**Kick-off: robot vacuum cleaner for homes**

Our retail customers want a floor cleaner that works alone while the owner is out. It is for flats with hard floors, short-pile carpet, pets and low furniture. Plan for 60,000 a year.

**What it must do**
- Pass under furniture with 85 mm of room, and turn on the spot between chair legs 400 mm apart. Bristles may bend.
- Weigh under 3 kg.
- Cover a room in planned rows, at 0.25 m/s or more, and clean right up to the skirting.
- Cross door sills 20 mm high.
- Stop at stairs. Notice furniture that it touches, from ahead or from the side, and leave no mark.
- Hold at least 0.3 litre of dust, some 0.1 kg.
- Rating plate: 14.4 V, 25 W. Running time: 150 minutes on a charge.
- Shine UV-A light on the floor, but never when lifted.
- Keep a top that wiping and grit don't scratch.
- Let the owner empty the dust and clean filter and brushes without tools, and change the battery with a screwdriver.

**What it must fit**
- Our charging dock: two sprung contacts 78 mm apart, 40 mm behind the robot's front edge and about 12 mm above the floor, on a slope rising 7° toward the front. They give 19 V, 0.6 A. The robot may park 7 mm off. The dock sends two infrared beams at 38 kHz.
- The mains adapter's 5.5 x 2.1 mm plug.
- Our magnetic boundary tape, which gives about 3 mT at 15 mm above the floor.

**Surroundings:** indoors, with hair, fine dust and the odd damp patch. Safety to IEC 60335-2-2.

**Our shop:** we mould plastics and assemble by hand. Our moulds may have straight slides but no collapsing cores, and we have no plastic welding.

# The design

## What the floor and the furniture ask

The 85 mm gap and the 400 mm between chair legs set the envelope. I plan for 2.7 kg, or 26.5 N. With an empty bin, the centre of mass about 17 mm ahead of the wheels and the caster touching the floor 113 mm ahead, the caster carries 26.5 × 17 / 113 = 4 N and each wheel about 11 N.

The sill is the hard case for the drive. A wheel of radius 34 mm meets a 20 mm edge at a lever of √(34² − 14²) = 31 mm, so each wheel needs 11.3 N × 0.031 m = 0.35 N m.

## Round, low, and with the fan in the bin

| Choice | Taken | Alternative | Why it loses |
|---|---|---|---|
| Plan | Round, 330 mm wide; sweeps 332 mm when turning | D-shape of the same width | Front corners 232 mm from the turning axis need 464 mm between chair legs |
| Finding its way | Upward camera in a dished disc, with wheel encoders | Rotating scanner on top | The body is 76 mm high, so only 9 mm is left for a turret |
| Fan | Inside the removable bin | In the body | Needs another air seal, opened at every emptying |
| Wheels | Sprung arms with 25 mm of drop | Fixed axles | Wheels hang free when the nose is on a sill |
| Top | 3 mm tempered glass, 460 g | 3 mm ABS, about 270 g lighter | Grit scratches it, and the mass limit allows glass |

Battery and main board lie ahead of the wheels, the roller between them and the bin behind. The fan makes the tail heavy, so two steel bars of 20 × 36 × 16 mm, 88 g each, sit beside the caster. I estimate the centre of mass 12.4 mm ahead of the axle with a full bin. Without the bars it would be (2.7 × 12.4 − 0.177 × 116) / 2.52 = 5 mm, and the nose would lift easily.

## Wheels that leave the body on its stops

Each arm swings 27° about a pivot 52 mm ahead of the axle. Its spring pulls 10 N at a lever of 40.5 mm, or about 8 N at the tyre. That is less than the 11 N carried, so on a flat floor the arm stays against its upper stop and the roller keeps its height.

A 2 W motor at 5,600 rpm drives through four spur stages: 28/12 × 38/12 × 42/12 × 32/12 = 69. The wheel turns at 81 rpm, or 0.29 m/s. Rated torque is 0.17 N m and the motor's peak gives 0.6. The driver's limit of 0.64 A, against 0.25 A rated, allows about 0.43 N m, above the 0.35 that the sill asks of each wheel. At that torque the last mesh carries 0.43 / 0.0128 = 34 N.

The wheel overhangs its bronze bush by 9 mm. From the weight alone, the bush takes about 20 N on 8 × 4 mm, or 0.6 MPa.

## Lifting the dirt

- **Roller:** 120 bristle tufts on a 16 mm core, behind a mouth of 150 × 36.5 mm. A 5 W motor and a 12:32 toothed belt give 1,275 rpm, 0.035 N m rated and 0.16 peak. Carpet drag needs a test.
- **Side brushes:** two, turning opposite ways at 170 rpm through 27:1, with 0.04 N m rated against an estimated 0.03. Their tips pass 13 mm outside the body's flank.
- **Fan:** a 52 mm impeller at 15,000 rpm, driven by a 12 W brushless motor. Air passes roller, duct, dust room, pleated filter and fan, and leaves at the rear.

## Touching, seeing and docking

The bumper moves 3 mm on two light springs. Its switches point 38° outward, so one trips after 1.3 mm from ahead or 1.6 mm from the side. Five infrared eyes look through its dark window and slow the robot first. A soft strip stands 1.5 mm proud.

Three cliff sensors look down. The front one is 38 mm ahead of the caster's contact while the caster trails. At an estimated 2.6 m/s², stopping takes 0.29² / (2 × 2.6) = 16 mm, which leaves 22 mm for delay.

Two plated pads of 21 × 17 mm meet the dock. A hanging wheel closes a switch that cuts the UV lamp directly.

## Making 60,000 a year

| Pieces | Material | Process | What it asks of the shape |
|---|---|---|---|
| Chassis, top shell, bumper, covers, guard | ABS | Injection moulding | Mostly 2.5 mm walls, draft, leaning shut-offs, straight slides |
| Bin, lid, door, filter hatch | Smoked PC | Injection moulding | Slides for mouth, hinges and exhaust |
| Gears | Acetal and PA6 | Injection moulding | 0.6 mm of room for the gate's vestige |
| Tyres, side brushes | TPU | Moulded over hub or tufts | Parting between tread rows, and along the bristles |
| Scraper, bumper cushion | TPE | Injection moulding | Parting along the lip or the inner face |
| Roller core | ABS rod | Sawn and drilled | Holes face all round, too many ways for slides |
| Nose weights | S235 steel | Sawn, drilled, zinc plated | Plain bar |
| Caster stem | C10C steel | Cold headed | One blow, knurled tip |
| Dock and bin pads | Brass | Stamped, nickel plated | Tabs folded at fitting |
| Seals, battery pad | Foam | Die cut | Flat outlines |
| Springs, guard wires | Stainless 304 | Coiled, bent | Round wire |

Motors, cells, camera, glass, bearings, bristles, belt, switches and screws are bought. No plastic is welded.

The glass is bonded only in a ring channel at 135 mm radius. Over 20 °C the ABS outgrows it by 135 × 71 × 10⁻⁶ × 20 = 0.19 mm, which 0.6 mm of silicone can follow.

## Leads that can't be swapped harmfully

One main board lies over the battery, with sockets along its edges. Plugs of one series and pin count share one pin-out. Leads to the wheel arms have slack. The fan's current crosses two leaf contacts, so the bin has no plug. The pack's current passes an 8 A fuse.

## Building and opening it

The chassis takes sensors, weights, lamp and caster first, then roller unit, brush drives and wheel modules. Main board and bumper follow, and their leads are plugged while the body is open. The bin slides in, the top goes on and eight screws close it from below. Battery, roller, guard and side brushes come last.

The owner slides out the bin, snaps off the filter hatch and guard, lifts out the roller and pulls off the side brushes by hand.

## Verdicts

- **Height and turning:** turning is met, 332 mm. Height is 76 mm as drawn, but the larger pack's two layers of cells may raise the body by 6 mm, to 82 mm; the 3 mm then left under furniture must be checked once the pack is laid out.
- **Mass:** 2.7 kg planned, or about 2.8 kg with the larger pack. That is an estimate only 0.2 kg under the limit, so a complete robot must be weighed.
- **Speed:** met on paper, 0.29 m/s at the motor's rated speed.
- **Planned rows, cleaning at the skirting:** camera and brush reach provide for them; to be tested.
- **20 mm sill:** at risk, to be tested. Nose and bumper start at 21 mm and each motor has the torque. But the two wheels together need 0.7 N m, while the weight ahead of the axle balances only 26.5 N × 12.4 mm = 0.33 N m, so without skids the tail could sink onto the floor. On the flat, the controller must ramp the wheels for the same reason. Two smooth skids moulded under the bin's tail, 130 mm behind the axle, 5 mm above the floor and sloped at both ends, take the other 0.37 N m, which is only 0.37 / 0.13 = 2.8 N. On a plain edge the tyres would need a friction coefficient of 31 / 14 = 2.2, more than rubber gives, so their tread blocks must hook over it; test that first, and if they slip, deepen the 1.8 mm blocks.
- **Stairs:** provided for going forward, to be tested. Missed going backward: nothing looks down behind, so reversing must stay short. After a turn at the edge even that can drop it downstairs onto someone, so two more cliff sensors must look down from the chassis beside the bin. Their wells between ribs, speaker and switch, their leads past the wheels and two more sockets on the main board have to be worked out.
- **Furniture:** contact is sensed from ahead and the sides. Marking is to be tested, since 3 mm of travel is far less than the 16 mm stop. With 1.7 mm left after the switch trips, the controller first slows the robot to 0.05 m/s when the eyes see furniture: braking then takes 0.05² / (2 × 2.6) = 0.5 mm, and the other 1.2 mm allows 24 ms of delay. Dark or thin legs that the eyes miss are hit at full speed, so the test must include them.
- **Dust:** met, about 0.36 litre, which the skids leave untouched.
- **14.4 V, 25 W:** four cells in series give the voltage. With every drive at its rated load the pack gives 2.6 A × 14.4 V = 37 W, which is over the plate. The motors should take some 18 W in normal cleaning, so the controller must cap fan and roller to hold the total at 25 W; to be tested on carpet.
- **150 minutes:** missed at 25 W. 14.4 V × 3.2 Ah = 46 Wh lasts 110 minutes; 150 needs an average of 18 W. At 25 W the pack must hold 25 × 2.5 / 14.4 = 4.34 Ah: four 21700 cells of 5 Ah, about 0.1 kg heavier, in a larger well, for which the UV lamp must move back. The layout of well, lamp and the main board above them has to be worked out.
- **UV light:** met from about 19 mm of lift, where either arm has dropped 20° of its 27° and trips its switch. Lower down, or if only the nose is tipped up and the wheels stay down, the controller must act on the cliff sensors; to be tested.
- **Scratches:** met only in part. Glass covers most of the top, but centre disc, bezel, buttons and rim are plastic and can scratch. These still need a sprayed, UV-cured hard coat from an outside coater before assembly; it must be tested with grit.
- **Cleaning without tools, battery by screwdriver:** met; the battery cover has two screws.
- **Dock:** met for position; the pads allow more than 7 mm each way. Beams are to be tested.
- **Adapter plug:** met, 5.5 × 2.1 mm jack.
- **Boundary tape:** sensor about 15 mm up; to be tested.
- **Hair, fine dust, damp patches:** not shown. Gears run in closed cases, and lift and bumper switches are sealed; hair at the roller's ends and damp at motors and boards must be tested.
- **IEC 60335-2-2:** to be tested.
- **Open drawback:** with the fan inside, the bin can't be rinsed whole. It needs a mark that says so, and the retail customers must still be asked whether wiping it out is enough.

## Not yet in the model below

- **Needed before release:** rear cliff sensors, larger pack, hard coat on the top's plastic parts, mark against rinsing the bin.

design.py (build123d, millimetres) builds the pieces and their assembly, and ends with product, the parts list, where each made piece names the folder of its shop programs. Its other words: bodies: what moves as one, the first standing still; joins: how the copies of a body hold; joints: a tree, each at 0 in the pose drawn; stops: copies that meet at the end of a range; couples: gears, screws, belts and cables; followers: pushed along until they touch; rolls: how it runs on the floor; springs: their two ends; cables: drawn only; order: each copy with the way it comes from, and how far; show: about six seconds of the product at work; along: threaded on before the wire is fixed; bends: pressed aside as the other moves; limbs: a latch, tab or flap that bends as part of its piece; yearly: how many are made in a year; spec: the ratings, loads, sizes and flows of such a product; drives: what moves each axis; tools: tool points with their payload. Part 1 of 4:

FILE: design.py
"""Round robot vacuum cleaner with two side brushes, a roller and a fan in its bin. It stands on its wheels, front toward -y."""
import functools
import math

from build123d import *


SIDES = (1, -1)
WALL, TOP_WALL, GEAR_WALL, RIB, DRAFT, TAPER, SEAM_GAP = 2.5, 3.0, 2.0, 1.5, 0.6, 1, 0.2
BOSS_D, PILOT, CLEAR, SINK_D = 5.2, 1.75, 2.4, 4.8  # for ST2.2 thread-forming screws
BIG_BOSS_D, BIG_PILOT, BIG_CLEAR = 6.4, 2.3, 3.2  # for ST2.9
SINK, SINK_FLOOR, SINK_PAD_D, SEAT_L = 2.2, 1.5, 7.4, 2.9
WALL_FILLET, THIN_FILLET, RIB_FILLET, CREASE_FILLET = 1.2, 0.8, 0.6, 4  # inside corners of the body's walls, of thin walls, at the roots of ribs, and where a floor starts to rise
GATE_ROOM, GATE_RELIEF_L = 0.6, 4  # left free before the vestige of a gate
SHUT_OFF = 4  # the lean of edges where a mould's halves shut on each other

# Body
BELLY, SEAM, DECK, HEIGHT = 10, 58, 70, 76
FLOOR, GLASS_Z = BELLY + WALL, DECK + TOP_WALL
FLAT_R, CONE_RISE = 136, 0.5
RAMP_R, RAMP_END_R, RAMP_ANGLE = 110, 146, 48
NOSE_Z, NOSE_C, NOSE_RISE = 21, (0, 40), 0.7  # nose, bumper and caster ride up on a 20 mm sill
REAR_R, REAR_Y = 160, 18
FRONT_C, FRONT_R, FRONT_TOP = (0, 5), 152, 30
GLASS_R, RIM_TOP, RIM_EDGE = 146.5, 75.7, 71.5
BOND_R, BOND_W, BOND_T = 135, 10, 0.6  # the channel under the glass for its elastic bond
BAY = [(99.6, 49.5), (101.6, 92.6), (128, 128.3)]
TOWERS = [(s * x, y) for x, y in ((61, -118.5), (65.5, -35), (143, 28), (115, 86.5)) for s in SIDES]
TOWER_BORE, TOWER_TOP = 10.5, 50
BLANK_AT, BLANK_D = (-118, 54), 22
PANEL_ANGLE, PANEL_W, PANEL_H, PANEL_Z = 26.5, 42, 24, 43
GRILLE_PITCH, GRILLE_HOLE, GRILLE_ROWS = 3.8, 1.8, (3, 6, 5, 6, 3)
SPEAKER_D, SPEAKER_T, SPEAKER_R = 28, 5, 156.5
SWITCH_U, JACK_U, PANEL_SEAT_R = -7, 13.5, 159

# Top
DISC_AT, DISC_D, DISH_AT, DISH_D = (0, -20), 75, (0, -15), 58
LENS_AT, LENS_SEAT_D, LENS_D, LENS_Z = (0, 0), 13, 10, 70
CAMERA_BOARD, CAMERA_Z = 32, 63
BUTTON_Y, BUTTON_X, BUTTON_D, BEZEL_W = -90, 13.5, 18, 28
KEY_BOARD_Z, KEY_SCREW_X, KEY_H, KEY_TRAVEL, SKIRT_Z = 65, 28, 3.1, 0.3, 41
KEY_BOARD, KEY_BOARD_T, KEY_LEAD_Y = (-32.5, -11, 32.5, 11, 2), 1, -8
FLANGE_Z, FLANGE_T, KEY_OVERTRAVEL = GLASS_Z - 1.35, 1.1, 0.3  # a button's flange lands on a ledge of the shell just after its key clicks

# Bumper
BUMPER_C, BUMPER_R, BUMPER_END, BUMPER_Z, BUMPER_WALL = (0, 3), 165, 14, 24, 2.5
LIP_R, BUMPER_TRAVEL, STRIP_T = 150, 3, BUMPER_Z - NOSE_Z
WINDOW_ANGLE, WINDOW_Z, WINDOW_T, WINDOW_PROUD = 84, (33, 57), 1.2, 0.4
CUSHION_ANGLE, CUSHION_Z, CUSHION_T = 82, (25, 31), 1.5
STRIP_SCREW_R, STRIP_SCREW_ANGLES = 161.6, (8, 38, 62.5, 87.6)
EYE_PITCH, EYE_R, EYE_Z, EYE_PORT = 27.5, 156.5, 45, (7, 5.2)  # five obstacle sensors
EYE_ANGLES = [k * EYE_PITCH for k in range(-2, 3)]
GUIDE_ANGLES, GUIDE_Z, GUIDE_PEG, GUIDE_PEG_D = (15, 83.5), BUMPER_Z + 0.2, (155.6, -9), 3
RETURN_X, RETURN_Y, RETURN_D, RETURN_WIRE, RETURN_FREE, RETURN_PEGS = 54, (-148.8, -138.2), 5.8, 0.35, 16, (1.8, 2.5)  # bumper springs
# A switch points outward at each shoulder and trips after 1 mm: 1.3 mm of a blow from ahead, 1.6 mm of one from the side
BUMP_ANGLE, BUMP_SWITCH_Z, BUMP_GAP = 38, 31.5, 0.2

# Sensors, lamp, pads, battery
CLIFFS = [(0, 156), (73, 154.5), (-73, 154.5)]  # angle from straight ahead, distance
POD_L, POD_W, POD_Z, POD_LEDGE, PANE, PANE_X = 28, 9.2, NOSE_Z, 1.5, (10, 5.2), 6.5
IR_BOARD, IR_PART_X, IR_WIRE_AT, CLIFF_LENS_R = (26, 8, 1.0), 7.5, (2.7, 1.6), 2.6
BEACON_BOARD, BEACON_PART_Y, BEACON_WIRE_Y, BARRIER_T = (IR_BOARD[0], 12, IR_BOARD[2]), -2, 3, 1.2  # the receivers for the dock's beacon, over the middle eye
BEACON_Z = EYE_Z + (IR_BOARD[1] + BEACON_BOARD[1]) / 2
TAPE_AT, TAPE_Z, TAPE_BOARD, TAPE_LEAD_X = (39, -116), 15.6, (16, 9, 1.0), 3.5  # sensor for the magnetic boundary tape
UV_Y, UV_L, UV_W = -35, 102, 10
UV_SCREWS, UV_EAR_Z, UV_TOP, INVERTER_X, INVERTER_Z = [(28, -46.5), (-28, -46.5)], 20, 23.5, 21, 28.5
PAD_X, PAD_Y, PAD_Z, PAD_TILT, PAD_L, PAD_W, PAD_T = 39, -123, 11.6, 7, 21, 17, 0.3
PAD_TAB_W, PAD_TAB_L, PAD_BEND, PAD_R = 5, 2, 0.3, 1.5
PLATEAU_L, PLATEAU_W, MOAT_W, MOAT_DEPTH = 106, 23.5, 0.9, 0.4
# Steel bars beside the caster balance the bin and its fan behind the axle, so that the nose stays down when the wheels pull
WEIGHT_AT, WEIGHT_Z, WEIGHT, WEIGHT_SCREW_Y = (39, -116), 26, (20, 36, 16), 10
HATCH_X, HATCH_Y, HATCH_NOSE, HATCH_SCREWS = 50, (-96, -53), (30, -104.6), [(25, -98), (-25, -98)]
LABEL = (-31.5, -90, 31.5, -59)
WELL, WELL_TOP, HATCH_TAB_X = (-47, -93.6, 47, -55), 51, 40.5
PACK_L, CELL_D = 70, 18.5  # four 18650 cells
BATTERY_PAD, BATTERY_PAD_T = (-30, -88.3, 30, -60.3, 2), 2

# Caster
CASTER_Y, CASTER_WELL_D, CASTER_TRAIL, CASTER_R, CASTER_W = -121.5, 47, 8.5, 12.5, 21
CARRIER_R, CARRIER_TOP, CASTER_ROOF, SOCKET_TOP, STEM_D, STEM_L = 22.3, 27.6, 33, 44, 4, 17
JAW_NECK, JAW_HALF, JAW_END, JAW_SLIT, JAW_ROOT = 1.7, 1.8, 14.2, 1, CASTER_R + 1.3  # each end of the axle snaps between two jaws, which a slit frees

# Drive wheels; points of the gear case are (y, z)
TYRE_X, TYRE_W, WHEEL_R, TREAD_DEPTH, TREAD_BLOCKS, HUB_R = 100.5, 17, 34, 1.8, 20, 29.5
AXLE = (0, WHEEL_R)
WHEEL_SLOT = [(98.5, -35), (136.5, -35), (136.5, 18), (119.5, 18), (119.5, 37), (98.5, 37)]
COVER_EDGE = [(98.5, -23.5), (74.8, -23.5, 6), (74.8, -67, 6), (116, -67), (120, -77), (150, -77), (150, -35), (98.5, -35)]
COVER_R, PRY_SLOT = 148.8, ((130, -58), (135, -58), 3)
COVER_SCREWS = [(124.8, -68.2), (136, -40.5), (91, -63), (80, -30)]
TIE_W, TIE_RISE = 1.8, 2.2  # the ribs that carry their bosses
CASE_X, CASE_JOINT, CASE_OUT, CASE_DRUM, CASE_FLOOR = 118.5, 129.7, 131.3, 134, 1.5
PIVOT, DROP, PIVOT_D, PIVOT_L = (-52, 20.5), 27, 3, 20
WHEEL_MOTOR_AT, WHEEL_MOTOR = (-47.5, 44), (24.4, 30.8, 8.5)  # size 370: diameter, length, screw radius
WHEEL_STAGES = [(0.5, 12, 28), (0.5, 12, 38), (0.6, 12, 42), (0.8, 12, 32)]  # module, pinion, wheel: 69 to 1
WHEEL_STAGE_ANGLES = (-40, 10)
SHIFT, BACKLASH, GEAR_PIN_D, GEAR_PIN_L, GEAR_BORE = 0.3, 0.16, 2, 13.8, 2.15  # the pins are DIN 5402 needle rollers, never over their length
GEAR_X, GEAR_STEP, GEAR_END, PINION_W = 120.6, 123.9, 129.3, 3.4  # the gears' backs stand 0.6 off the floor, as room for their gates' vestiges
SECOND_END = GEAR_END - 1  # the second gear is fed at this end
PIN_ROOM, PIN_FLOOR = GEAR_PIN_L + 0.1, 0.8
CASE_RIBS, CASE_RIB_D = [(3, -125), (3, -95), (4, -55)], 2  # the shaft that each lies round, and its bearing
LOBE_R, CASE_SCREWS, STOP_PAD = 3.6, [(-13, 48), (-1, 17), (-36, 53.5)], (127, -38.5, FLOOR + 1.4)
HORN_AT, HORN_NECK, SPRING_X, SPRING_D, SPRING_POST_Y = (-46, 61), 3, 128.2, 6, 27
FINGER_AT, FINGER_D, LIFT_SWITCH_AT = (-43.5, 29.3), 3.4, (107, -41)
MICRO, PLUNGER_D, PLUNGER_OUT, PLUNGER_TRAVEL = (13.3, 5.3, 9), 2.4, 3.4, 3.2  # sealed long-stroke switch, its leads moulded into one end

# Side brushes
BRUSH_AT, BRUSH_R, BRUSH_HUB_D, BRUSH_ARM_R, BRUSH_ARM_Z, BRUSH_POSE = (100, -92), 78, 22, 30, 6, 10
FLOOR_FILM = 0.03  # what is drawn between the floor and the bristles and rubber that it bends
BRUSH_DROOP, TUFT_MOUTH_Z, SIDE_TUFT_T = 12, 5.4, 2  # free, the tips would hang 5.6 mm under the floor; it bends their outer half flat
BOWL_AT, BOWL_D, BOWL_DEPTH, BOWL_LOBE_R = (97, -86.5), 54, 8.5, 16
SIDE_STAGE, SIDE_ZIGZAG, SIDE_HEADING = (0.5, 12, 36), 19, 11  # three like stages: 27 to 1
SIDE_Z, SIDE_PLANE, SIDE_LID, SIDE_EAR_Z = 21.2, 23.2, 33.5, 29
SIDE_FACE, SIDE_PINION_W, SIDE_WHEEL_W, SIDE_PITCH = 4, 4.4, 2.3, 3  # the output wheel, a compound gear's two halves, and the rise from gear to gear
SIDE_TOP = SIDE_LID + CASE_FLOOR
SIDE_PIN_Z = SIDE_TOP - PIN_ROOM
SIDE_EARS, SIDE_MOTOR, SQUARE = [(13, 18.5), (13, -18.5)], (32, 19.5, 8.5), 4.2  # size 500 motor

# Roller
ROLLER_X, ROLLER_AXIS, ROLLER_L, CORE_D = 2.3, (17.5, 21), 150, 16
TUFT_PRESS = 1  # the floor bends the bristles by so much
TUFT_R = ROLLER_AXIS[1] + TUFT_PRESS
TUFT_ROWS, TUFT_PITCH, TUFT_TWIST, TUFT_ROOT_D, TUFT_DEPTH = 4, 5, 72, 2.2, 4.5
GUARD, GUARD_Z, MOUTH = (-83, -8.3, 94.3, 48.5), 6, (-72.7, -1.5, 77.3, 35)
CHEEK, BEVEL_Y, BEVEL_RISE = 0.5, 42.5, 1.5
GUARD_SCREWS = [(ROLLER_X + x, 41.6) for x in (-66.4, -22.2, 22.2, 66.4)]
WIRE_X, WIRE_D, WIRE_Y, CLIP_X, CLIP_W = (ROLLER_X - 25, ROLLER_X + 25), 0.8, (-3.3, 37), (ROLLER_X - 42.5, ROLLER_X + 42.5), 26
OPENING_REAR, GUARD_TAB_X = 46.3, (-62, 8, 58)
BULGE_X, BULGE_R = -94, 15
CAP_R, CAP_X, CAP_W, CAP_SEAT = 12.8, (-82.2, -75), 16, 5.2
HOOD_R, HOOD_WALL, HOOD_X, HOOD_FOOT, HOOD_NOTCH_Z, HOOD_EAR_Z = TUFT_R + 0.5, 1.5, (-77, 80), 8.2, 17, 20
HOOD_SCREWS = [(-87.5, 37), (-87.5, -2), (-40, -12), (30, -12)]
DUCT_X, DUCT_Z, DUCT_Y, SPOUT_WALL = (-68, 12), (33, 49), (16, 47.7), 2.8
BELT_TEETH, BELT_CENTRES, BELT_ANGLE, BELT_X, BELT_W = (12, 32), 38.5, 137, 86.7, 4  # GT2, 122 long
BELT_CASE_R, BELT_JOINT, ROLLER_MOTOR, DRIVE_SQUARE = 12.8, 91.3, (27.7, 38, 8), 5.4  # size 385 motor

# Bin
BIN_FRONT, BIN_GAP, BIN_WALL, BIN_DECK, BIN_TOP, RUNNER_X, BIN_TRAVEL = 56, 0.4, 2.5, 52, 66, 103.3, 130
DECK_LAP = 1.1
DECK_CLEAR, LID_CLEAR, LID_SINK_D = 3, 2.8, 5.1  # wide, for the scatter of screws 200 apart in three mouldings
BIN_SCREWS = [(s * x, y) for x, y in ((93.5, 68), (105.5, 109.5), (39, 147)) for s in SIDES] + [(18.5, 73)]
FAN_ROOM_AT, FAN_ROOM_R, FAN_AT, PARTITION_X = (57, 96), 42, (59, 94), 20
SCROLL_AT, SCROLL_R, SCROLL_Z, SCROLL_EARS, IMPELLER_D, BLADES, EYE_D = (57.2, 92.3), 32, 35, (-20, 35, 180), 52, 11, 30
FILTER, FILTER_RIBS, FILTER_T, FILTER_R = (-77, 66.5, 7, 118.5), (0, 0.3, 0.7, 1), 5.5, 3
SEAL_W, SEAL_T, SEAL_GAP, HATCH_EDGE, HATCH_LEG_W, HATCH_CATCH_Z = 3, 4, 2, 6.2, 8, 58.2  # round the filter
SPRUE_AT, SPRUE_D = (0, 95), 7
SKID_X, SKID_Y, SKID_Z = 48, 130, 5  # two skids under the tail, which carry it when the wheels' pull lifts the nose
VENT_X, VENT_Z = (36, 84), (30, 35, 40, 45)
LATCH_Y, LATCH_X, LATCH_BAY_X, LATCH_FRONT, LATCH_WELL_D = 146.5, 19, 30, 136.4, 12
LATCH_Z, LATCH_PLATE, LATCH_TOWER, HOOK_TOP, HOOK_T, LATCH_TRAVEL = 27.2, 40, 28, 69.3, 7, 3.5  # the hook is thick, for a shallow lead-in
HINGE, HINGE_X, DOOR_Y, DOOR_Z, SILL = (52.8, 12.8), (51, 65), 50.3, 16.5, 23
BIN_MOUTH_X, DOOR_SEAL_W, DOOR_SEAL_T, DOOR_LAND = (-92.5, 27), 4.5, 4, 1.4  # on its land, the seal is squeezed to between 2.6 and 3
DOOR_LUG, DOOR_PLATE, DOOR_HEEL, DOOR_SWING = (65.3, 74), 1.7, 3.4, 95
CATCH_X, CATCH_W, CATCH_Y, CATCH_Z, BARB_W = 23, 16, 63.6, 64.3, 8.6
CONTACT_X, CONTACT_Y, LEAF_Y, LEAF_Z, LEAF_W = (46, 74), 66, 40, 67.5, 5

# Main board and its side-entry sockets: the way each one faces, its place along that edge, its pins
BOARD, BOARD_Z, BOARD_T = (-55, -118, 55, -30, 3), 57, 1.6
BOARD_SCREWS = [(38, -60), (-38, -60), (14, -104), (-14, -104)]
POWER_SOCKETS, POWER_PEG = ("battery", "switch"), 4.7  # Micro-Fit 3.0, each with a peg so far behind its mouth
SOCKETS = {
    "battery": (90, -43, 3), "switch": (90, -30.5, 2), "jack": (90, -20.5, 3), "lamp": (90, -12, 2), "camera": (90, 0, 4), "speaker": (90, 12, 2), "fan": (90, 20, 2), "roller": (90, 29, 2),
    **{f"{name} {load}": (way, y, pins) for name, way in (("right", 0), ("left", 180))
       for load, y, pins in (("wheel", -49, 5), ("lift", -60.5, 2), ("cliff", -71, 4), ("brush", -82, 2), ("outer eye", -93, 4), ("inner eye", -105, 4))},
    "left bump": (270, -40, 2), "keys": (270, -29, 5), "front cliff": (270, -16, 4), "middle eye": (270, -4, 4), "beacon": (270, 8, 4), "pads": (270, 18, 3), "tape": (270, 27, 3), "right bump": (270, 40, 2),
}


# Sketches and features that many pieces share

def polar(centre, r, angle):
    return centre[0] + r * math.cos(math.radians(angle)), centre[1] + r * math.sin(math.radians(angle))


def bearing_of(a, b):
    return math.degrees(math.atan2(b[1] - a[1], b[0] - a[0]))


def swung(point, centre, angle):
    return polar(centre, math.dist(point, centre), bearing_of(centre, point) + angle)


def both(points):
    return [(s * x, y) for s in SIDES for x, y in points]


def ahead(centre, r, angle):
    """A frame at r from centre, turned by angle from straight ahead; its -y points outward."""
    return Plane(Location((*polar(centre, r, angle - 90), 0), (0, 0, angle)))


def outline(*corners):
    """A polygon of (x, y) corners; a third number rounds that corner."""
    with BuildSketch() as sketch:
        points = [c[:2] for c in corners]
        area = sum(a[0] * b[1] - a[1] * b[0] for a, b in zip(points, points[1:] + points[:1]))
        Polygon(*(points if area > 0 else points[::-1]), align=None)
        for corner in (c for c in corners if len(c) > 2 and c[2]):
            fillet(sketch.vertices().sort_by_distance((*corner[:2], 0))[0], corner[2])
    return sketch.face()


def rect(x0, y0, x1, y1, r=0):
    return outline((x0, y0, r), (x1, y0, r), (x1, y1, r), (x0, y1, r))


def centred(at, length, width, r=0):
    return rect(at[0] - length / 2, at[1] - width / 2, at[0] + length / 2, at[1] + width / 2, r)


def disc(d, at=(0, 0)):
    return Pos(*at) * Face(Wire.make_circle(d / 2))


def strip(a, b, width):
    turn = bearing_of(a, b)
    return outline(*(polar(p, width / 2, turn + t) for p, t in ((a, 90), (a, -90), (b, -90), (b, 90))))


def oval(a, b, width):
    with BuildSketch() as sketch:
        with Locations(((a[0] + b[0]) / 2, (a[1] + b[1]) / 2)):
            SlotCenterToCenter(math.dist(a, b), width, rotation=bearing_of(a, b))
    return sketch.face()


def hexagon(flats):
    return outline(*(polar((0, 0), flats / math.sqrt(3), 60 * k) for k in range(6)))


def joined(*faces, less=(), within=None):
    with BuildSketch() as sketch:
        for face in faces:
            add(face)
        if within:
            add(within, mode=Mode.INTERSECT)
        for face in less:
            add(face, mode=Mode.SUBTRACT)
    return sketch.faces().sort_by(SortBy.AREA)[-1]


def grown(face, by, kind=Kind.INTERSECTION):
    return Face(face.outer_wire().offset_2d(by, kind=kind)) if by else face


def prism(face, z0, z1, draft=DRAFT, on=Plane.XY):
    """The face drawn from z0 to z1 of a plane, narrowing by the draft."""
    base, way = face if face.normal_at().Z > 0 else -face, Vector(0, 0, abs(z1 - z0))
    solid = Solid.extrude_taper(base, way, draft) if draft else Solid.extrude(base, way)
    return on.location * Pos(0, 0, z0) * (solid if (solid.center().Z > 0) == (z1 > z0) else solid.mirror(Plane.XY))


def rod(d, at, z0, z1, draft=0, on=Plane.XY):
    base, length = Plane((*at, z0), z_dir=(0, 0, z1 - z0)), abs(z1 - z0)
    tip = d / 2 - length * math.tan(math.radians(draft))
    return on.location * (Solid.make_cone(d / 2, tip, length, base) if draft else Solid.make_cylinder(d / 2, length, base))


def post(d, at, z0, z1, on=Plane.XY):
    """A drafted round that is d across at its tip, z1."""
    return rod(d + 2 * abs(z1 - z0) * math.tan(math.radians(TAPER)), at, z0, z1, TAPER, on)


def seat(d, at, floor, mouth, on=Plane.XY):
    """A bore that grips: straight at its floor, and widening to its mouth as a lead-in."""
    straight = floor + math.copysign(SEAT_L, mouth - floor)
    return rod(d, at, floor, straight, 0, on).fuse(rod(d, at, straight, mouth, -2, on))


def wall(face, z0, z1, on=Plane.XY):
    """A drafted rib that has the face's size at its tip, z1."""
    return prism(grown(face, abs(z1 - z0) * math.tan(math.radians(DRAFT))), z0, z1, DRAFT, on)


def turned(*profile, at=(0, 0), start=0, arc=360):
    """A profile of (radius, z) corners revolved about an upright axis."""
    return Location((*at, 0), (0, 0, start)) * Solid.revolve(Plane.XZ * outline(*profile), arc, Axis.Z)


def front_arc(angle, *profile, at=BUMPER_C):
    return turned(*profile, at=at, start=-90 - angle, arc=2 * angle)


def put(*solids):
    add([s for shape in solids for s in shape.solids()])


def cut(*solids):
    add([s for shape in solids for s in shape.solids()], mode=Mode.SUBTRACT)


def keep(solid):
    add(solid, mode=Mode.INTERSECT)


def common(a, b):
    with BuildPart() as part:
        add(a)
        keep(b)
    return part.part


def dished(cutter, r, toward=Axis.Z, end=0):
    """The cutter with the rim of one end rounded, so that it leaves a fillet between floor and wall."""
    return cutter.fillet(r, cutter.faces().sort_by(toward)[end].edges())


def inside_corners(part):
    """The edges along which two faces meet in a sharp inside corner."""
    normals, corners = {}, ShapeList()
    for face in part.faces():
        for edge in face.edges():
            normal = face.normal_at(edge @ 0.5)
            if normals.setdefault(edge, normal).cross(normal).dot(edge % 0.5) > 0.5:
                corners.append(edge)
    return corners


def mirrored(shape):
    with BuildPart() as part:
        add(shape)
        mirror(about=Plane.YZ, mode=Mode.REPLACE)
    return part.part


ACROSS = Plane.YZ  # sketches of (y, z), drawn along x
ALONG = Plane((0, 0, 0), (1, 0, 0), (0, -1, 0))  # sketches of (x, z), drawn toward the front


def lean(height, angle=DRAFT):
    return height * math.tan(math.radians(angle))


def tip_radius(module, teeth, shift):
    return module * (teeth / 2 + 1 + shift)


def gear(module, teeth, shift):
    """Involute spur teeth of 20 degrees; one tooth points along x."""
    pitch = module * teeth / 2
    base, tip, root = pitch * math.cos(math.radians(20)), tip_radius(module, teeth, shift), pitch - module * (1.25 - shift)
    roll = lambda r: math.tan(math.acos(min(base / r, 1))) - math.acos(min(base / r, 1))
    thick = module * (math.pi / 2 + 2 * shift * math.tan(math.radians(20)) - BACKLASH / 2)
    half = lambda r: math.degrees(thick / 2 / pitch + roll(pitch) - roll(r))
    low = base if base > root + 0.1 else root
    radii, edges = (low, (low + tip) / 2, tip), []
    for k in range(teeth):
        at = lambda r, way, k=k: Vector(polar((0, 0), r, 360 * k / teeth + way * half(r)))
        edges += [Edge.make_three_point_arc(*(at(r, way) for r in radii)) for way in SIDES]
        edges += [Edge.make_line(at(tip, -1), at(tip, 1)), Edge.make_line(at(root, 1), at(root, -1, k + 1))]
        edges += [Edge.make_line(at(root, way), at(low, way)) for way in SIDES if low > root]
    return Face(Wire(edges))


def pinion(stage):
    return gear(stage[0], stage[1], SHIFT)


def wheel_of(stage):
    return gear(stage[0], stage[2], -SHIFT)


def centres(stage):
    return stage[0] * (stage[1] + stage[2]) / 2


def phases(points, stages, output=0):
    """The turn of each shaft of a train that puts its teeth in mesh, from the motor to the output."""
    turns = [output]
    for k in reversed(range(len(stages))):
        line, (_, small, big) = bearing_of(points[k + 1], points[k]), stages[k]
        turns.insert(0, line + 180 - 180 / small - big / small * (turns[0] - line))
    return turns


def wheel_shafts():
    first = polar(WHEEL_MOTOR_AT, centres(WHEEL_STAGES[0]), WHEEL_STAGE_ANGLES[0])
    second = polar(first, centres(WHEEL_STAGES[1]), WHEEL_STAGE_ANGLES[1])
    a, b, span = centres(WHEEL_STAGES[2]), centres(WHEEL_STAGES[3]), math.dist(second, AXLE)
    third = polar(second, a, bearing_of(second, AXLE) - math.degrees(math.acos((a * a + span * span - b * b) / (2 * a * span))))
    return [WHEEL_MOTOR_AT, first, second, third, AXLE]


def side_shafts():
    step = centres(SIDE_STAGE)
    second = polar((0, 0), step, SIDE_ZIGZAG)
    first = polar(second, step, -math.degrees(math.asin(2 * math.sin(math.radians(SIDE_ZIGZAG)))))
    return [polar(first, step, SIDE_ZIGZAG), first, second, (0, 0)]


def side_frame(side):
    return Location((side * BRUSH_AT[0], BRUSH_AT[1], 0), (0, 0, 90 + side * (90 - SIDE_HEADING)))


def side_point(side, point):
    return tuple((side_frame(side) * Pos(*point)).position)[:2]


def socket_mouth(name):
    """The middle of a socket's mouth, on the main board's edge."""
    way, along, _ = SOCKETS[name]
    return {0: (BOARD[2], along), 90: (along, BOARD[3]), 180: (BOARD[0], along), 270: (along, BOARD[1])}[way]


def panel_plane(side):
    """The side wall's panel: x along the wall, y up, z outward."""
    out = Vector(side * math.cos(math.radians(PANEL_ANGLE)), math.sin(math.radians(PANEL_ANGLE)), 0)
    return Plane((0, 0, PANEL_Z), Vector(0, 0, 1).cross(out), out)


def underside_at(x, y):
    """The height of the underside beside the wheels."""
    bowl = BELLY + BOWL_DEPTH - BOWL_SPHERE + math.sqrt(max(BOWL_SPHERE ** 2 - math.dist((abs(x), y), BOWL_AT) ** 2, 0))
    return round(max(BELLY, BELLY + (math.hypot(x, y) - FLAT_R) * CONE_RISE, bowl), 1)


BOWL_SPHERE = (BOWL_D ** 2 / 4 + BOWL_DEPTH ** 2) / (2 * BOWL_DEPTH)
WHEEL_SHAFTS, SIDE_SHAFTS = wheel_shafts(), side_shafts()
STOP_LOBE = swung((STOP_PAD[1], STOP_PAD[2] + LOBE_R), PIVOT, DROP)  # lands on the wheel cover when the wheel hangs
CASE_RADII = [WHEEL_MOTOR[2] + 5.2] + [tip_radius(m, z, -SHIFT) + 0.45 + GEAR_WALL for m, _, z in WHEEL_STAGES]
SIDE_CASE_R = tip_radius(SIDE_STAGE[0], SIDE_STAGE[2], -SHIFT) + 0.45 + CASE_FLOOR
ROLLER_MOTOR_AT = polar(ROLLER_AXIS, BELT_CENTRES, BELT_ANGLE)
BELT_SCREWS = [polar(polar(ROLLER_AXIS, 22, BELT_ANGLE), 15.5, BELT_ANGLE + s * 90) for s in SIDES]
STRIP_SCREWS = [polar(BUMPER_C, STRIP_SCREW_R, a - 90) for a in STRIP_SCREW_ANGLES]
PAD_PLANE = Plane(Location((0, PAD_Y, PAD_Z), (-PAD_TILT, 0, 0)))
WEIGHT_SCREWS = both([(WEIGHT_AT[0], WEIGHT_AT[1] + t * WEIGHT_SCREW_Y) for t in SIDES])
WINDOW_END = polar(BUMPER_C, BUMPER_R, WINDOW_ANGLE - 90)[1]
BUMP_SWITCH_R = BUMPER_R - lean(BUMP_SWITCH_Z + MICRO[1] / 2 - BUMPER_Z) - BUMPER_WALL - BUMP_GAP - PLUNGER_OUT - MICRO[2]  # of its back
SCROLL_SCREWS = [polar(SCROLL_AT, SCROLL_R + 4.3, a) for a in SCROLL_EARS]


# The skin: underside, plan and bay

def nose_room(centre, r, z):
    """What lies under a front that slopes up to z at r from centre."""
    return front_arc(88, (r - 20, z - 20 * NOSE_RISE), (r + 20, z - 20 * NOSE_RISE), (r + 20, z + 20 * NOSE_RISE), at=centre)


@functools.cache
def underside(inset, front=True):
    """All that lies above the underside: flat, a cone at the rim, a longer ramp and a steep nose in front, and a bowl for each side brush."""
    z, far = BELLY + inset, 175
    with BuildPart() as room:
        put(turned((0, z), (FLAT_R - inset / 4, z, CREASE_FILLET * (inset == WALL)), (far, z + (far - FLAT_R + inset / 4) * CONE_RISE), (far, 90), (0, 90), start=-90 if not front else 90))
        if front:
            rise = (RAMP_END_R - FLAT_R) * CONE_RISE / (RAMP_END_R - RAMP_R)
            cut(front_arc(RAMP_ANGLE, (RAMP_R - 5, z - 5 * rise), (far, z + (far - RAMP_R) * rise), (far, 0), (RAMP_R - 5, 0), at=(0, 0)))
            cut(nose_room(NOSE_C, NOSE_C[1] - FRONT_C[1] + FRONT_R, NOSE_Z + 1.2 * inset))
            cut(*(Location((*at, BELLY + BOWL_DEPTH - BOWL_SPHERE), (0, 90, 0)) * Solid.make_sphere(BOWL_SPHERE + inset) for at in both([BOWL_AT])))
    return room.part


def bay(by):
    return grown(outline(*BAY, (BAY[2][0], 190), (-BAY[2][0], 190), *((-x, y) for x, y in BAY[::-1])), by)


@functools.cache
def hull(inset):
    """The chassis tub, inset from its outside; inset bodies stand higher, so that they open it."""
    extra = inset - lean(inset * 4)
    rear = joined(disc(2 * (REAR_R - extra)), within=rect(-200, REAR_Y + extra, 200, 200))
    front = joined(disc(2 * (FRONT_R - extra), FRONT_C), *(disc(2 * (BOWL_LOBE_R - extra), at) for at in both([BRUSH_AT])), within=rect(-200, -200, 200, REAR_Y + 10))
    return common(prism(joined(rear, front, less=[bay(extra)]), SEAM + inset * 4, 5), underside(inset))


def inside(*solids):
    """Bosses and ribs, trimmed where they run into the tub's floor and walls."""
    return [common(s, hull(WALL / 2)) for s in solids]


def cover_outline(by=0):
    return grown(joined(outline(*COVER_EDGE), within=disc(2 * COVER_R, FRONT_C)), by)


def hatch_outline(by=0):
    corners = [(HATCH_X, HATCH_Y[1], 1.5), (HATCH_X, HATCH_Y[0], 1.5), (*HATCH_NOSE, 8)]
    return grown(outline(*corners, *((-x, y, r) for x, y, r in corners[::-1])), by)


def side_case_outline(by=0):
    radius = SIDE_CASE_R + by
    return joined(disc(2 * radius + 3, SIDE_SHAFTS[0]), *(disc(2 * radius, at) for at in SIDE_SHAFTS[1:]))


def panel_cuts(side):
    """Openings of the side panels, which side cores form along x: the speaker's holes at +x, switch and charging jack at -x."""
    def sunk(face, r, inward=0):
        return Solid.extrude(Pos(-side * inward, 0, 0) * panel_plane(side).location * Pos(0, 0, r) * face, (side * (inward + 9), 0, 0))

    field = sunk(centred((0, 0), PANEL_W, PANEL_H, 2), REAR_R - 0.5, 4).cut(rod(2 * REAR_R - 0.8, (0, 0), SEAM, BELLY, DRAFT))
    if side > 0:
        spots = [((k - (n - 1) / 2) * GRILLE_PITCH, (row - 2) * GRILLE_PITCH * 0.85) for row, n in enumerate(GRILLE_ROWS) for k in range(n)]
        mouths = [panel_plane(side).from_local_coords((*at, REAR_R)) for at in spots]
        return [field, *(rod(GRILLE_HOLE, (p.Y, p.Z), p.X + 1, p.X - 4.4, 0, ACROSS) for p in mouths)]
    seats = [sunk(centred((SWITCH_U, 0), 22.6, 15.6, 1), PANEL_SEAT_R), sunk(disc(11.6, (JACK_U, 0)), PANEL_SEAT_R - 0.8)]
    return [field, *seats, sunk(centred((SWITCH_U, 0), 20.2, 12.9), PANEL_SEAT_R - 1.1, 3), sunk(oval((JACK_U - 0.5, 0), (JACK_U + 0.5, 0), 8.2), PANEL_SEAT_R - 1.7, 3)]


def pad_slots(at, z0, z1):
    return [prism(centred((at[0] + s * (PAD_L / 2 - 0.1), at[1]), 1, PAD_TAB_W + 0.8), z0, z1, 0) for s in SIDES]


def pad_moat(x):
    pad = lambda by: centred((x, 0), PAD_L + 2 * by, PAD_W + 2 * by, PAD_R + by)
    return prism(pad(MOAT_W), -0.1, MOAT_DEPTH, 10, PAD_PLANE).cut(prism(pad(0.1), MOAT_DEPTH + 0.1, -0.2, 10, PAD_PLANE))


def guide_hook(side):
    """The bumper's peg rests against it in front, and may leave it rearward and to either side; the ramp brings it back to the middle."""
    (x, y), root = GUIDE_PEG, FRONT_R - 3
    face, ramp = y - GUIDE_PEG_D / 2, x - 0.9
    return outline(*((side * px, *more) for px, *more in ((root, y - 10), (x + 2.5, y - 10, 0.5), (x + 3.4, face, 0.5), (ramp, face), (root, face + ramp - root))))


def switch_cradle(side):
    """A shelf on the front wall, with a back that takes the blow and a cheek at each end of the switch."""
    on, half, reach = ahead(BUMPER_C, BUMP_SWITCH_R, side * BUMP_ANGLE), MICRO[0] / 2 + 0.1, 5.6
    shelf = prism(rect(-half - 1.3, -reach, half + 1.3, RIB + 0.1), FRONT_TOP - 1, BUMP_SWITCH_Z, 0, on)
    cheeks = [prism(rect(t * half, -reach, t * (half + 1.3), RIB + 0.1), BUMP_SWITCH_Z, BUMP_SWITCH_Z + 1.2, 0, on) for t in SIDES]
    return [shelf, *cheeks, prism(rect(-half - 1.3, 0, half + 1.3, RIB + 0.1), BUMP_SWITCH_Z, BUMP_SWITCH_Z + MICRO[1], DRAFT, on)]


def guide_lugs(side):
    return [ahead(FRONT_C, FRONT_R, side * GUIDE_ANGLES[0]).location * rect(-4, -9, 4, 1.2, 1), guide_hook(side)]


def wheel_rims():
    """A high rim beside the wheel and a low one round its cover, lower still by the side brush's drive."""
    high = outline((122, 37.7), (122, 39.5), (96.2, 39.5, WALL), (96.2, -23), (98, -23), (98, 37.7, WALL_FILLET))
    low = outline((97, -23.2), (97, -21.4), (72.7, -21.4, WALL), (72.7, -69.1, WALL), (112, -69.1), (112, -67.3), (74.5, -67.3, WALL_FILLET), (74.5, -23.2, WALL_FILLET))
    with BuildPart() as low_rim:
        put(wall(low, BELLY, 28))
        put(prism(rect(70, -72, 115, -19), BELLY, FLOOR, 0))
        fillet(low_rim.edges(Select.NEW).filter_by_position(Axis.Z, FLOOR - 0.1, FLOOR + 0.1), THIN_FILLET)
        cut(prism(rect(77, -72, 115, -65), 29, 24))
    return wall(high, BELLY, SEAM - 2), low_rim.part


def cover_bosses():
    """For each screw of a wheel cover: its place, where its boss is tied to the wall, and the height of the boss's face."""
    feet = [polar(FRONT_C, COVER_R + 1.2, bearing_of(FRONT_C, at)) for at in COVER_SCREWS[:2]] + [(COVER_SCREWS[2][0], -68), (73.8, COVER_SCREWS[3][1])]
    return [(at, foot, underside_at(*at) + SINK + SINK_FLOOR) for at, foot in zip(COVER_SCREWS, feet)]


# Room for the vestiges of the gates on the edges of battery cover, wheel covers and guard: each gate's place, and the relief's top
GATE_RELIEFS = [((HATCH_X, sum(HATCH_Y) / 2), FLOOR + 0.5), ((GUARD[2], (GUARD[1] + OPENING_REAR) / 2), FLOOR + 1)]
GATE_RELIEFS += [(at, FLOOR + 0.5) for at in both([(COVER_EDGE[1][0], (COVER_EDGE[1][1] + COVER_EDGE[2][1]) / 2)])]


def chassis_notches():
    """Where the bumper covers the low front wall, and where the duct passes to the bin."""
    return [prism(outline((-200, FRONT_TOP), (REAR_Y - 1 - lean(SEAM + 1 - FRONT_TOP, SHUT_OFF), FRONT_TOP), (REAR_Y - 1, SEAM + 1), (-200, SEAM + 1)), -200, 200, 0, ACROSS),
            prism(rect(DUCT_X[0] - 6.2, BAY[0][1] - 4, DUCT_X[1] + 6.2, BAY[0][1] + 0.5), DUCT_Z[0] - 5, SEAM + 1, -SHUT_OFF)]


def make_chassis():
    caster, (x0, y0, x1, y1) = (0, CASTER_Y), WELL
    with BuildPart() as chassis:
        put(hull(0))
        cut(hull(WALL))
        cut(*chassis_notches())
        # fillets where the high rear walls meet each other and the floor
        corners = inside_corners(chassis)
        fillet(corners.filter_by_position(Axis.Z, FRONT_TOP + 8, SEAM) + corners.filter_by_position(Axis.Z, BELLY, BUMPER_Z).filter_by_position(Axis.Y, OPENING_REAR, REAR_R), WALL_FILLET)
        # screw towers and the rims round the wheel openings
        towers, (high_rim, low_rim) = [rod(TOWER_BORE + 2 * WALL, at, BELLY, TOWER_TOP, TAPER) for at in TOWERS], wheel_rims()
        put(*inside(*towers[2:], high_rim, mirrored(high_rim)))
        fillet(chassis.edges(Select.NEW), THIN_FILLET)
        put(*inside(*towers[:2], low_rim, mirrored(low_rim)))
        # plateau for the charging pads, and the bulge beside the roller's idle end
        put(prism(centred((0, 0), PLATEAU_L + 2.3, PLATEAU_W + 2.3, 2.5), 6.5, 0, 10, PAD_PLANE).cut(hull(WALL / 2)))
        cut(prism(centred((0, 0), PLATEAU_L + 0.2, PLATEAU_W - 1, 2.5), 10, WALL, 10, PAD_PLANE))
        bulge = ACROSS.location * turned((0, BULGE_X - 0.5), (BULGE_R, BULGE_X, 1), (BULGE_R, GUARD[0] + 1), (0, GUARD[0] + 1), at=ROLLER_AXIS, start=90)
        put(common(bulge, prism(rect(-120, 0, -60, 40), 0, FLOOR - 0.5, 0)))
        # wells for battery and caster
        put(prism(hatch_outline(WALL), BELLY + 1, FLOOR + WALL))
        put(prism(rect(x0 - WALL, y0 - WALL, x1 + WALL, y1 + WALL, 4), FLOOR, WELL_TOP + WALL))
        fillet(chassis.edges(Select.NEW), THIN_FILLET)
        put(*inside(rod(CASTER_WELL_D + 2 * WALL + 0.2, caster, BELLY, CASTER_ROOF + WALL, DRAFT)), *(rod(12, at, BELLY + 1, FLOOR + 3.4, TAPER) for at in HATCH_SCREWS))
        put(wall(centred((0, y0 - 2), 16, 3), FLOOR, CASTER_ROOF), post(8.2, caster, CASTER_ROOF, SOCKET_TOP))
        # ribs that tie towers, wells and walls, and the posts for the wheel springs
        for s in SIDES:
            flip = (lambda shape: shape) if s > 0 else mirrored
            ties = [(TOWERS[0], (61, -136), 27), (TOWERS[0], (46, -95), 19), ((48, -62), (73.5, -62), 28), (TOWERS[2], (73.5, -35), 28), (TOWERS[4], (157, 28), 44),
                    (TOWERS[6], (102, 86.5), 44), (TOWERS[6], (126.5, 95), 44), ((100.5, 50.5), (150.5, 50.5), 26), ((101.5, 76), (139, 76), 24)]
            put(*inside(*(flip(wall(strip(a, b, RIB - 0.3), BELLY, top)) for a, b, top in ties)))
            spring_post = (s * SPRING_X, SPRING_POST_Y)
            put(*inside(wall(centred(spring_post, RIB, 11), BELLY, SEAM - 1), wall(centred(spring_post, 8, RIB), BELLY, SEAM - 1)))
            put(post(3.4, spring_post, FLOOR - 1, DECK - 3))
        # posts for the side brush drives, roller housing, lamp cover and main board
        posts = [(side_point(s, ear), SIDE_EAR_Z) for s in SIDES for ear in SIDE_EARS]
        posts += [(at, HOOD_EAR_Z) for at in HOOD_SCREWS] + [(at, UV_EAR_Z) for at in UV_SCREWS]
        put(*inside(*(post(BOSS_D - 0.4, at, BELLY, z) for at, z in posts)))
        put(*(post(BOSS_D - 0.4, at, WELL_TOP if at[1] > y0 else CASTER_ROOF, BOARD_Z) for at in BOARD_SCREWS))
        put(*(post(BOSS_D - 0.4, at, FLOOR + 1, FLOOR + 8.5) for at in HATCH_SCREWS))
        # posts for the nose weights, and ribs for the tape sensor
        rests = [post(BIG_BOSS_D, at, BELLY, WEIGHT_Z) for at in WEIGHT_SCREWS]
        rests += [wall(centred((TAPE_AT[0] + t * (TAPE_BOARD[0] / 2 - 0.8), TAPE_AT[1]), 1.2, TAPE_BOARD[1]), BELLY, TAPE_Z) for t in SIDES]
        put(*(common(s, prism(centred((0, 0), 2 * PLATEAU_L, 80), WALL - 0.5, 40, 0, PAD_PLANE)) for s in rests))
        # slot for the speaker
        speaker = Plane(Rot(0, 0, PANEL_ANGLE))
        back = SPEAKER_R - SPEAKER_T - 0.1
        put(*inside(wall(rect(back - 1.6, -SPEAKER_D / 2 - 1, back - 0.35, SPEAKER_D / 2 + 1), BELLY, PANEL_Z + 3, speaker), wall(rect(back - 1, -0.6, REAR_R, 0.6), BELLY, PANEL_Z - SPEAKER_D / 2, speaker),
                    *(wall(rect(back - 1.6, t * (SPEAKER_D / 2 + 0.2), REAR_R, t * (SPEAKER_D / 2 + 1.4)), BELLY, PANEL_Z + 3, speaker) for t in SIDES)))
        # pods for the cliff sensors
        put(*(prism(rect(-POD_L / 2, -POD_W / 2, POD_L / 2, r - FRONT_R + 1.5, 1.2), FRONT_TOP, POD_Z, DRAFT, ahead(FRONT_C, r, a)) for a, r in CLIFFS))
        # lugs that guide the bumper, cradles for its switches, and seats whose pegs grip its springs
        for s in SIDES:
            put(*(prism(lug, GUIDE_Z, GUIDE_Z + WALL, 0) for lug in guide_lugs(s)), *switch_cradle(s))
            block = joined(rect(s * RETURN_X - 3.4, RETURN_Y[1], s * RETURN_X + 3.4, RETURN_Y[1] + 8), less=[disc(2 * FRONT_R - 4, FRONT_C)])
            put(prism(block, FRONT_TOP, FRONT_TOP - 4), prism(block, FRONT_TOP, FRONT_TOP + 3.5), rod(RETURN_D - 2 * RETURN_WIRE + 0.08, (s * RETURN_X, FRONT_TOP), -RETURN_Y[1] - 0.2, -RETURN_Y[1] + RETURN_PEGS[1], 2, ALONG))
        # openings from below
        wells = [rod(CASTER_WELL_D, caster, BELLY - 2, CASTER_ROOF, DRAFT), *(rod(TOWER_BORE, at, BELLY - 1, TOWER_TOP - WALL, TAPER) for at in TOWERS)]
        cut(*(dished(well, WALL_FILLET, end=-1) for well in wells))
        cut(dished(prism(hatch_outline(SEAM_GAP), BELLY - 1, FLOOR, 0), SEAM_GAP, end=-1), *(rod(SINK_PAD_D + 0.4, at, BELLY + 1, BELLY + SINK + SINK_FLOOR) for at in HATCH_SCREWS))
        cut(dished(prism(rect(*WELL, 2), BELLY + 1, WELL_TOP), WALL_FILLET, end=-1))
        put(*(wall(rect(s * (PACK_L / 2 + 0.7), y0 - 0.6, s * (PACK_L / 2 + 1.9), y0 + 12), WELL_TOP + 1, FLOOR + WALL) for s in SIDES))
        cut(prism(rect(GUARD[0] - 0.3, GUARD[1] - 0.3, GUARD[2] + 0.3, OPENING_REAR, 1), 0, FLOOR + 1, 0), prism(centred((0, UV_Y), UV_L, UV_W), BELLY - 1, FLOOR + 1, 0))
        cut(ACROSS.location * turned((0, BULGE_X + 1.8), (BULGE_R - 2, BULGE_X + 2.1), (BULGE_R - 2, GUARD[0] + 2), (0, GUARD[0] + 2), at=ROLLER_AXIS, start=90))
        for s in SIDES:
            flip = (lambda shape: shape) if s > 0 else mirrored
            cut(flip(prism(cover_outline(SEAM_GAP / 2), 0, FRONT_TOP - 5, 0)), flip(prism(outline(*((*c, 1.5 * (k in (2, 4, 5))) for k, c in enumerate(WHEEL_SLOT))), 0, FLOOR + 5, 0)))
            cut(rod(10.4, (s * BRUSH_AT[0], BRUSH_AT[1]), BELLY, SIDE_Z + 1), post(2 * SIDE_CASE_R + 0.2, (s * BRUSH_AT[0], BRUSH_AT[1]), FRONT_TOP + 1, SIDE_Z))
            cut(rod(5, side_point(s, SIDE_SHAFTS[2]), SIDE_PIN_Z - PIN_FLOOR - 0.2, SIDE_Z + 1))  # room for the seat of a gear's pin
            for at, foot, z in cover_bosses():
                put(flip(post(BOSS_D - 0.4, at, z, z + 7).fuse(wall(strip(at, foot, TIE_W), z + TIE_RISE, z + 6.4)).cut(rod(PILOT, at, z, z + 6))))
            cut(*pad_slots((s * PAD_X, PAD_Y + 0.1), BELLY, FLOOR + 4), pad_moat(s * PAD_X))
        cut(*(prism(centred(at, 2 * GATE_ROOM, GATE_RELIEF_L, 0.2), BELLY - 1, top, 0) for at, top in GATE_RELIEFS))
        cut(rod(BLANK_D, BLANK_AT, BELLY - 1, BELLY + 0.3).cut(rod(BLANK_D - 2, BLANK_AT, BELLY - 2, BELLY + 1)))
        # openings from above
        cut(*(wall(rect(x - CLIP_W / 2, OPENING_REAR - 1, x + CLIP_W / 2, OPENING_REAR + 1), SEAM + 1, FLOOR) for x in CLIP_X))  # room for the guard's barbs
        cut(*(prism(rect(s * HATCH_TAB_X - 4.2, y1 - 1.2, s * HATCH_TAB_X + 4.2, y1 + 6), WELL_TOP + WALL + 0.5, FLOOR) for s in SIDES))
        for on in lens_planes():  # emitter and receiver each look down a black shaft of their own
            cut(lens_flange(0.05, FRONT_TOP + 1, on), lens_pane(0.1, POD_Z - 1, on))
        # screw holes
        cut(*(rod(PILOT + 0.15, at, z, max(z - 11, underside_at(*at) + WALL + (at[1] < -100) * 2), TAPER) for at, z in posts))
        cut(*(rod(BIG_PILOT + 0.15, at, WEIGHT_Z, WEIGHT_Z - 9.6, TAPER) for at in WEIGHT_SCREWS))
        cut(*(rod(PILOT + 0.15, at, BOARD_Z, WELL_TOP + 0.6 if at[1] > y0 else BOARD_Z - 14, TAPER) for at in BOARD_SCREWS))
        cut(*(rod(PILOT, at, BELLY + 2, FLOOR + 7.5) for at in HATCH_SCREWS), *(rod(BIG_CLEAR, at, TOWER_TOP - 3, TOWER_TOP + 1) for at in TOWERS), rod(STEM_D + 0.15, caster, CASTER_ROOF - 0.1, SOCKET_TOP + 1, -DRAFT))
        for s in SIDES:
            cut(*panel_cuts(s))
    return chassis.part

def make_right_wheel_cover():
    lugs = [(CASE_X - 3.7, CASE_X - 0.3, 11), (CASE_OUT + 0.3, CASE_OUT + 3.4, 4.4)]  # their faces, and how far the foot reaches forward
    with BuildPart() as cover:
        put(prism(cover_outline(-SEAM_GAP / 2), 0, FRONT_TOP, 0))
        keep(underside(0))
        cut(underside(WALL), prism(oval(*PRY_SLOT), BELLY, FRONT_TOP, TAPER).cut(underside(1)))
        features = [post(SINK_PAD_D - 0.2, at, BELLY, underside_at(*at) + SINK + SINK_FLOOR) for at in COVER_SCREWS]
        # lugs for the arm's pivot pin, the pocket for the lift switch and the arm's stop
        for x0, x1, foot in lugs:
            ear = prism(outline((PIVOT[0] - foot, BELLY), (PIVOT[0] + 12, BELLY), (PIVOT[0] + 3.9, PIVOT[1] + 3.9, 3.4), (PIVOT[0] - 3.9, PIVOT[1] + 3.9, 3.4)), x0 - 1, x1 + 1, 0, ACROSS)
            features.append(common(ear, prism(rect(x0, PIVOT[0] - 13, x1, PIVOT[0] + 13), BELLY, FRONT_TOP)))
        features += [wall(centred(LIFT_SWITCH_AT, MICRO[0] + 2.6, MICRO[1] + 2.6, 0.6), BELLY, FLOOR + 3), wall(centred(STOP_PAD[:2], RIB, 5), BELLY, STOP_PAD[2])]
        put(*(common(f, underside(WALL / 2)) for f in features))
        cut(prism(centred(LIFT_SWITCH_AT, MICRO[0] + 0.1, MICRO[1] + 0.1), FLOOR, FLOOR + 4, 0), rod(PIVOT_D - 0.06, PIVOT, lugs[0][0] - 1, lugs[1][1] + 0.5, 0, ACROSS))
        cut(*(rod(BOSS_D + 0.4, at, underside_at(*at) + SINK + SINK_FLOOR, FRONT_TOP) for at in COVER_SCREWS))
        cut(*(rod(SINK_D, at, BELLY - 1, underside_at(*at) + SINK, TAPER) for at in COVER_SCREWS), *(rod(CLEAR, at, BELLY, FRONT_TOP) for at in COVER_SCREWS))
    return cover.part


def make_left_wheel_cover():
    return mirrored(make_right_wheel_cover())


def make_battery_cover():
    with BuildPart() as cover:
        put(prism(hatch_outline(), BELLY, FLOOR, 0), *(rod(SINK_PAD_D, at, BELLY + 1, BELLY + SINK + SINK_FLOOR) for at in HATCH_SCREWS))
        rear = HATCH_Y[1]
        hook = outline((rear - 2.6, FLOOR - 1), (rear, FLOOR - 1), (rear, FLOOR + 0.1), (rear + 2.2, FLOOR + 0.1), (rear + 2.2, FLOOR + 1.2), (rear - 2.5, FLOOR + 1.7))
        put(*(prism(hook, s * HATCH_TAB_X - 3.5, s * HATCH_TAB_X + 3.5, 0, ACROSS) for s in SIDES))
        cut(rod(CASTER_WELL_D + 0.4, (0, CASTER_Y), BELLY - 1, FLOOR + 1), prism(rect(*LABEL, 1.5), BELLY - 1, BELLY + 0.3, 0))
        cut(*(rod(SINK_D, at, BELLY - 1, BELLY + SINK) for at in HATCH_SCREWS), *(rod(CLEAR, at, BELLY, FLOOR + 3) for at in HATCH_SCREWS))
    return cover.part


def shell_body(inset):
    """The top shell's outside, or with an inset the room under its rim."""
    foot, edge = SEAM - inset, REAR_R - inset
    rim = [(edge, foot), (edge - 0.2, RIM_EDGE - 0.7 * inset, inset and WALL_FILLET), (GLASS_R + 2.6, RIM_TOP - inset * 1.07, inset and THIN_FILLET)]
    bed = [(GLASS_R + 2.4, DECK), (0, DECK)] if inset else [(GLASS_R + 0.6, RIM_TOP), (GLASS_R + 0.5, GLASS_Z), (0, GLASS_Z)]
    return turned((0, foot), *rim, *bed, start=-90)


def make_top_shell():
    clear = BIN_TOP + 0.6
    with BuildPart() as shell:
        put(shell_body(0))
        cut(shell_body(WALL))
        front = rect(-200, -200, 200, REAR_Y)
        cut(prism(front, HEIGHT + 1, GLASS_Z, 0), prism(front, HEIGHT + 1, SEAM - 1).cut(rod(2 * GLASS_R + 0.4, (0, 0), SEAM + 4, HEIGHT + 2, 1)))
        # a skirt behind the bumper, deeper in front, where it is notched for the sensors' leads
        skirt = front_arc(96, (GLASS_R - 2.1, SKIRT_Z), (GLASS_R - 0.4, SKIRT_Z), (GLASS_R - 0.05, DECK + 0.5), (GLASS_R - 5, DECK + 0.5), (GLASS_R - 5, DECK), (GLASS_R - 2.45, DECK, WALL_FILLET), at=(0, 0))
        notches = [prism(outline((-8, SKIRT_Z - 1), (8, SKIRT_Z - 1), (7, SEAM + 3), (-7, SEAM + 3)), -10, 10, 0, Plane(ahead(BUMPER_C, GLASS_R, a).location * ALONG.location)) for a in EYE_ANGLES]
        put(skirt.cut(*notches, prism(outline((-62, SKIRT_Z - 1), (REAR_Y, SKIRT_Z - 1), (REAR_Y, DECK - 3), (-60, DECK - 3)), -200, 200, 0, ACROSS)))
        cut(prism(bay(0.3), SEAM - 1, clear))
        # ribs that guide the bin, its catch, and stiffeners
        ribs = [wall(rect(s * (RUNNER_X + 0.5), BAY[0][1] - 2, s * (RUNNER_X + 1.7), BAY[1][1] + 1), DECK + 1, SEAM + 0.2) for s in SIDES]
        ribs += [wall(rect(-RUNNER_X - 1, BAY[0][1] - 1.9, CONTACT_X[0] - 10, BAY[0][1] - 0.6), DECK + 1, SEAM + 0.2)]
        ribs += [wall(rect(x - 0.6, BAY[0][1] - 1, x + 0.6, math.sqrt(GLASS_R ** 2 - x * x)), DECK + 1, clear) for x in (-92, -60, -28, 28, 92)]
        ribs += [wall(rect(-LATCH_X, LATCH_FRONT + HOOK_T - 0.15, LATCH_X, LATCH_FRONT + HOOK_T + 1.8), DECK + 1, clear)]
        grid = [(TOWERS[0], TOWERS[1]), (TOWERS[0], TOWERS[2]), (TOWERS[1], TOWERS[3]), ((-130, -64), (130, -64)), ((-120, 26), (120, 26)), *(((s * x, -64), (s * x, 26)) for s in SIDES for x in (52, 90))]
        ribs += [wall(strip(a, b, RIB), DECK + 1, DECK - 3) for a, b in grid]
        # stops for the wheel arms, sockets over the spring posts, and the finger that holds the speaker down
        ribs += [wall(centred((s * (CASE_JOINT - 7.2), AXLE[0]), *size), DECK + 1, AXLE[1] + CASE_RADII[4] - lean(5.7)) for s in SIDES for size in ((3, RIB), (RIB, 10))]
        ribs += [post(7, (s * SPRING_X, SPRING_POST_Y), DECK + 1, DECK - 5.5) for s in SIDES]
        ribs += [wall(rect(SPEAKER_R - SPEAKER_T, -0.6, SPEAKER_R - 0.5, 0.6), DECK + 0.8, PANEL_Z + SPEAKER_D / 2 + 0.1, Plane(Rot(0, 0, PANEL_ANGLE)))]
        small = [((s * KEY_SCREW_X, BUTTON_Y), KEY_BOARD_Z + KEY_BOARD_T) for s in SIDES] + [((x, LEAF_Y), LEAF_Z) for x in CONTACT_X]
        put(*ribs, *(post(BIG_BOSS_D, at, DECK + 1, TOWER_TOP) for at in TOWERS), *(post(BOSS_D, at, DECK + 1, z) for at, z in small))
        put(*(post(1.6, (x, LEAF_Y + 5), DECK + 1, LEAF_Z - 1.2).fuse(post(3.4, (x, LEAF_Y + 5), DECK + 1, LEAF_Z)) for x in CONTACT_X))
        cut(*(rod(BIG_PILOT + 0.15, at, TOWER_TOP, DECK, TAPER) for at in TOWERS), *(rod(PILOT + 0.1, at, z, GLASS_Z - 0.7, TAPER) for at, z in small))
        cut(*(rod(3.8, (s * SPRING_X, SPRING_POST_Y), DECK - 6, DECK, TAPER) for s in SIDES))
        cut(rod(DISH_D + 6, DISH_AT, DECK - 1, GLASS_Z + 1))
        # the glass is bonded with neutral-cure silicone in this channel only, so that the shell can grow under it
        inner, outer = BOND_R - BOND_W / 2, BOND_R + BOND_W / 2
        cut(turned((inner, GLASS_Z - BOND_T), (outer, GLASS_Z - BOND_T), (outer + 2 * BOND_T, GLASS_Z + BOND_T), (inner - 2 * BOND_T, GLASS_Z + BOND_T), start=-90))
        for at in both([(BUTTON_X, BUTTON_Y)]):
            cut(rod(BUTTON_D + 3.8, at, FLANGE_Z - KEY_TRAVEL - KEY_OVERTRAVEL, GLASS_Z + 1), rod(BUTTON_D - 3, at, DECK - 1, GLASS_Z))
    return shell.part


def bezel_outline(by=0):
    return oval((-BUTTON_X, BUTTON_Y), (BUTTON_X, BUTTON_Y), BEZEL_W + 2 * by)


def make_glass():
    with BuildPart() as glass:
        put(turned((0, GLASS_Z), (GLASS_R, GLASS_Z), (GLASS_R, HEIGHT, 1.2), (0, HEIGHT)))
        cut(rod(DISC_D + 1, DISC_AT, DECK, HEIGHT + 1), prism(bezel_outline(0.5), DECK, HEIGHT + 1, 0))
    return glass.part


def funnel(d_top, z_top, d_low, z_low):
    return Solid.make_loft([(Pos(0, 0, z) * disc(d, at)).outer_wire() for d, at, z in ((d_top, DISH_AT, z_top), (d_low, LENS_AT, z_low))], ruled=True)


def make_centre_disc():
    with BuildPart() as dish:
        put(turned((0, GLASS_Z), (DISC_D / 2, GLASS_Z), (DISC_D / 2, HEIGHT, 0.6), (0, HEIGHT), at=DISC_AT))
        put(funnel(DISH_D + 1, GLASS_Z + 0.6, LENS_SEAT_D + 2, LENS_Z - WALL))
        cut(funnel(DISH_D + 1, HEIGHT + 0.1, LENS_SEAT_D, LENS_Z), rod(LENS_D + 0.1, LENS_AT, LENS_Z - 3, LENS_Z + 1))
    return dish.part
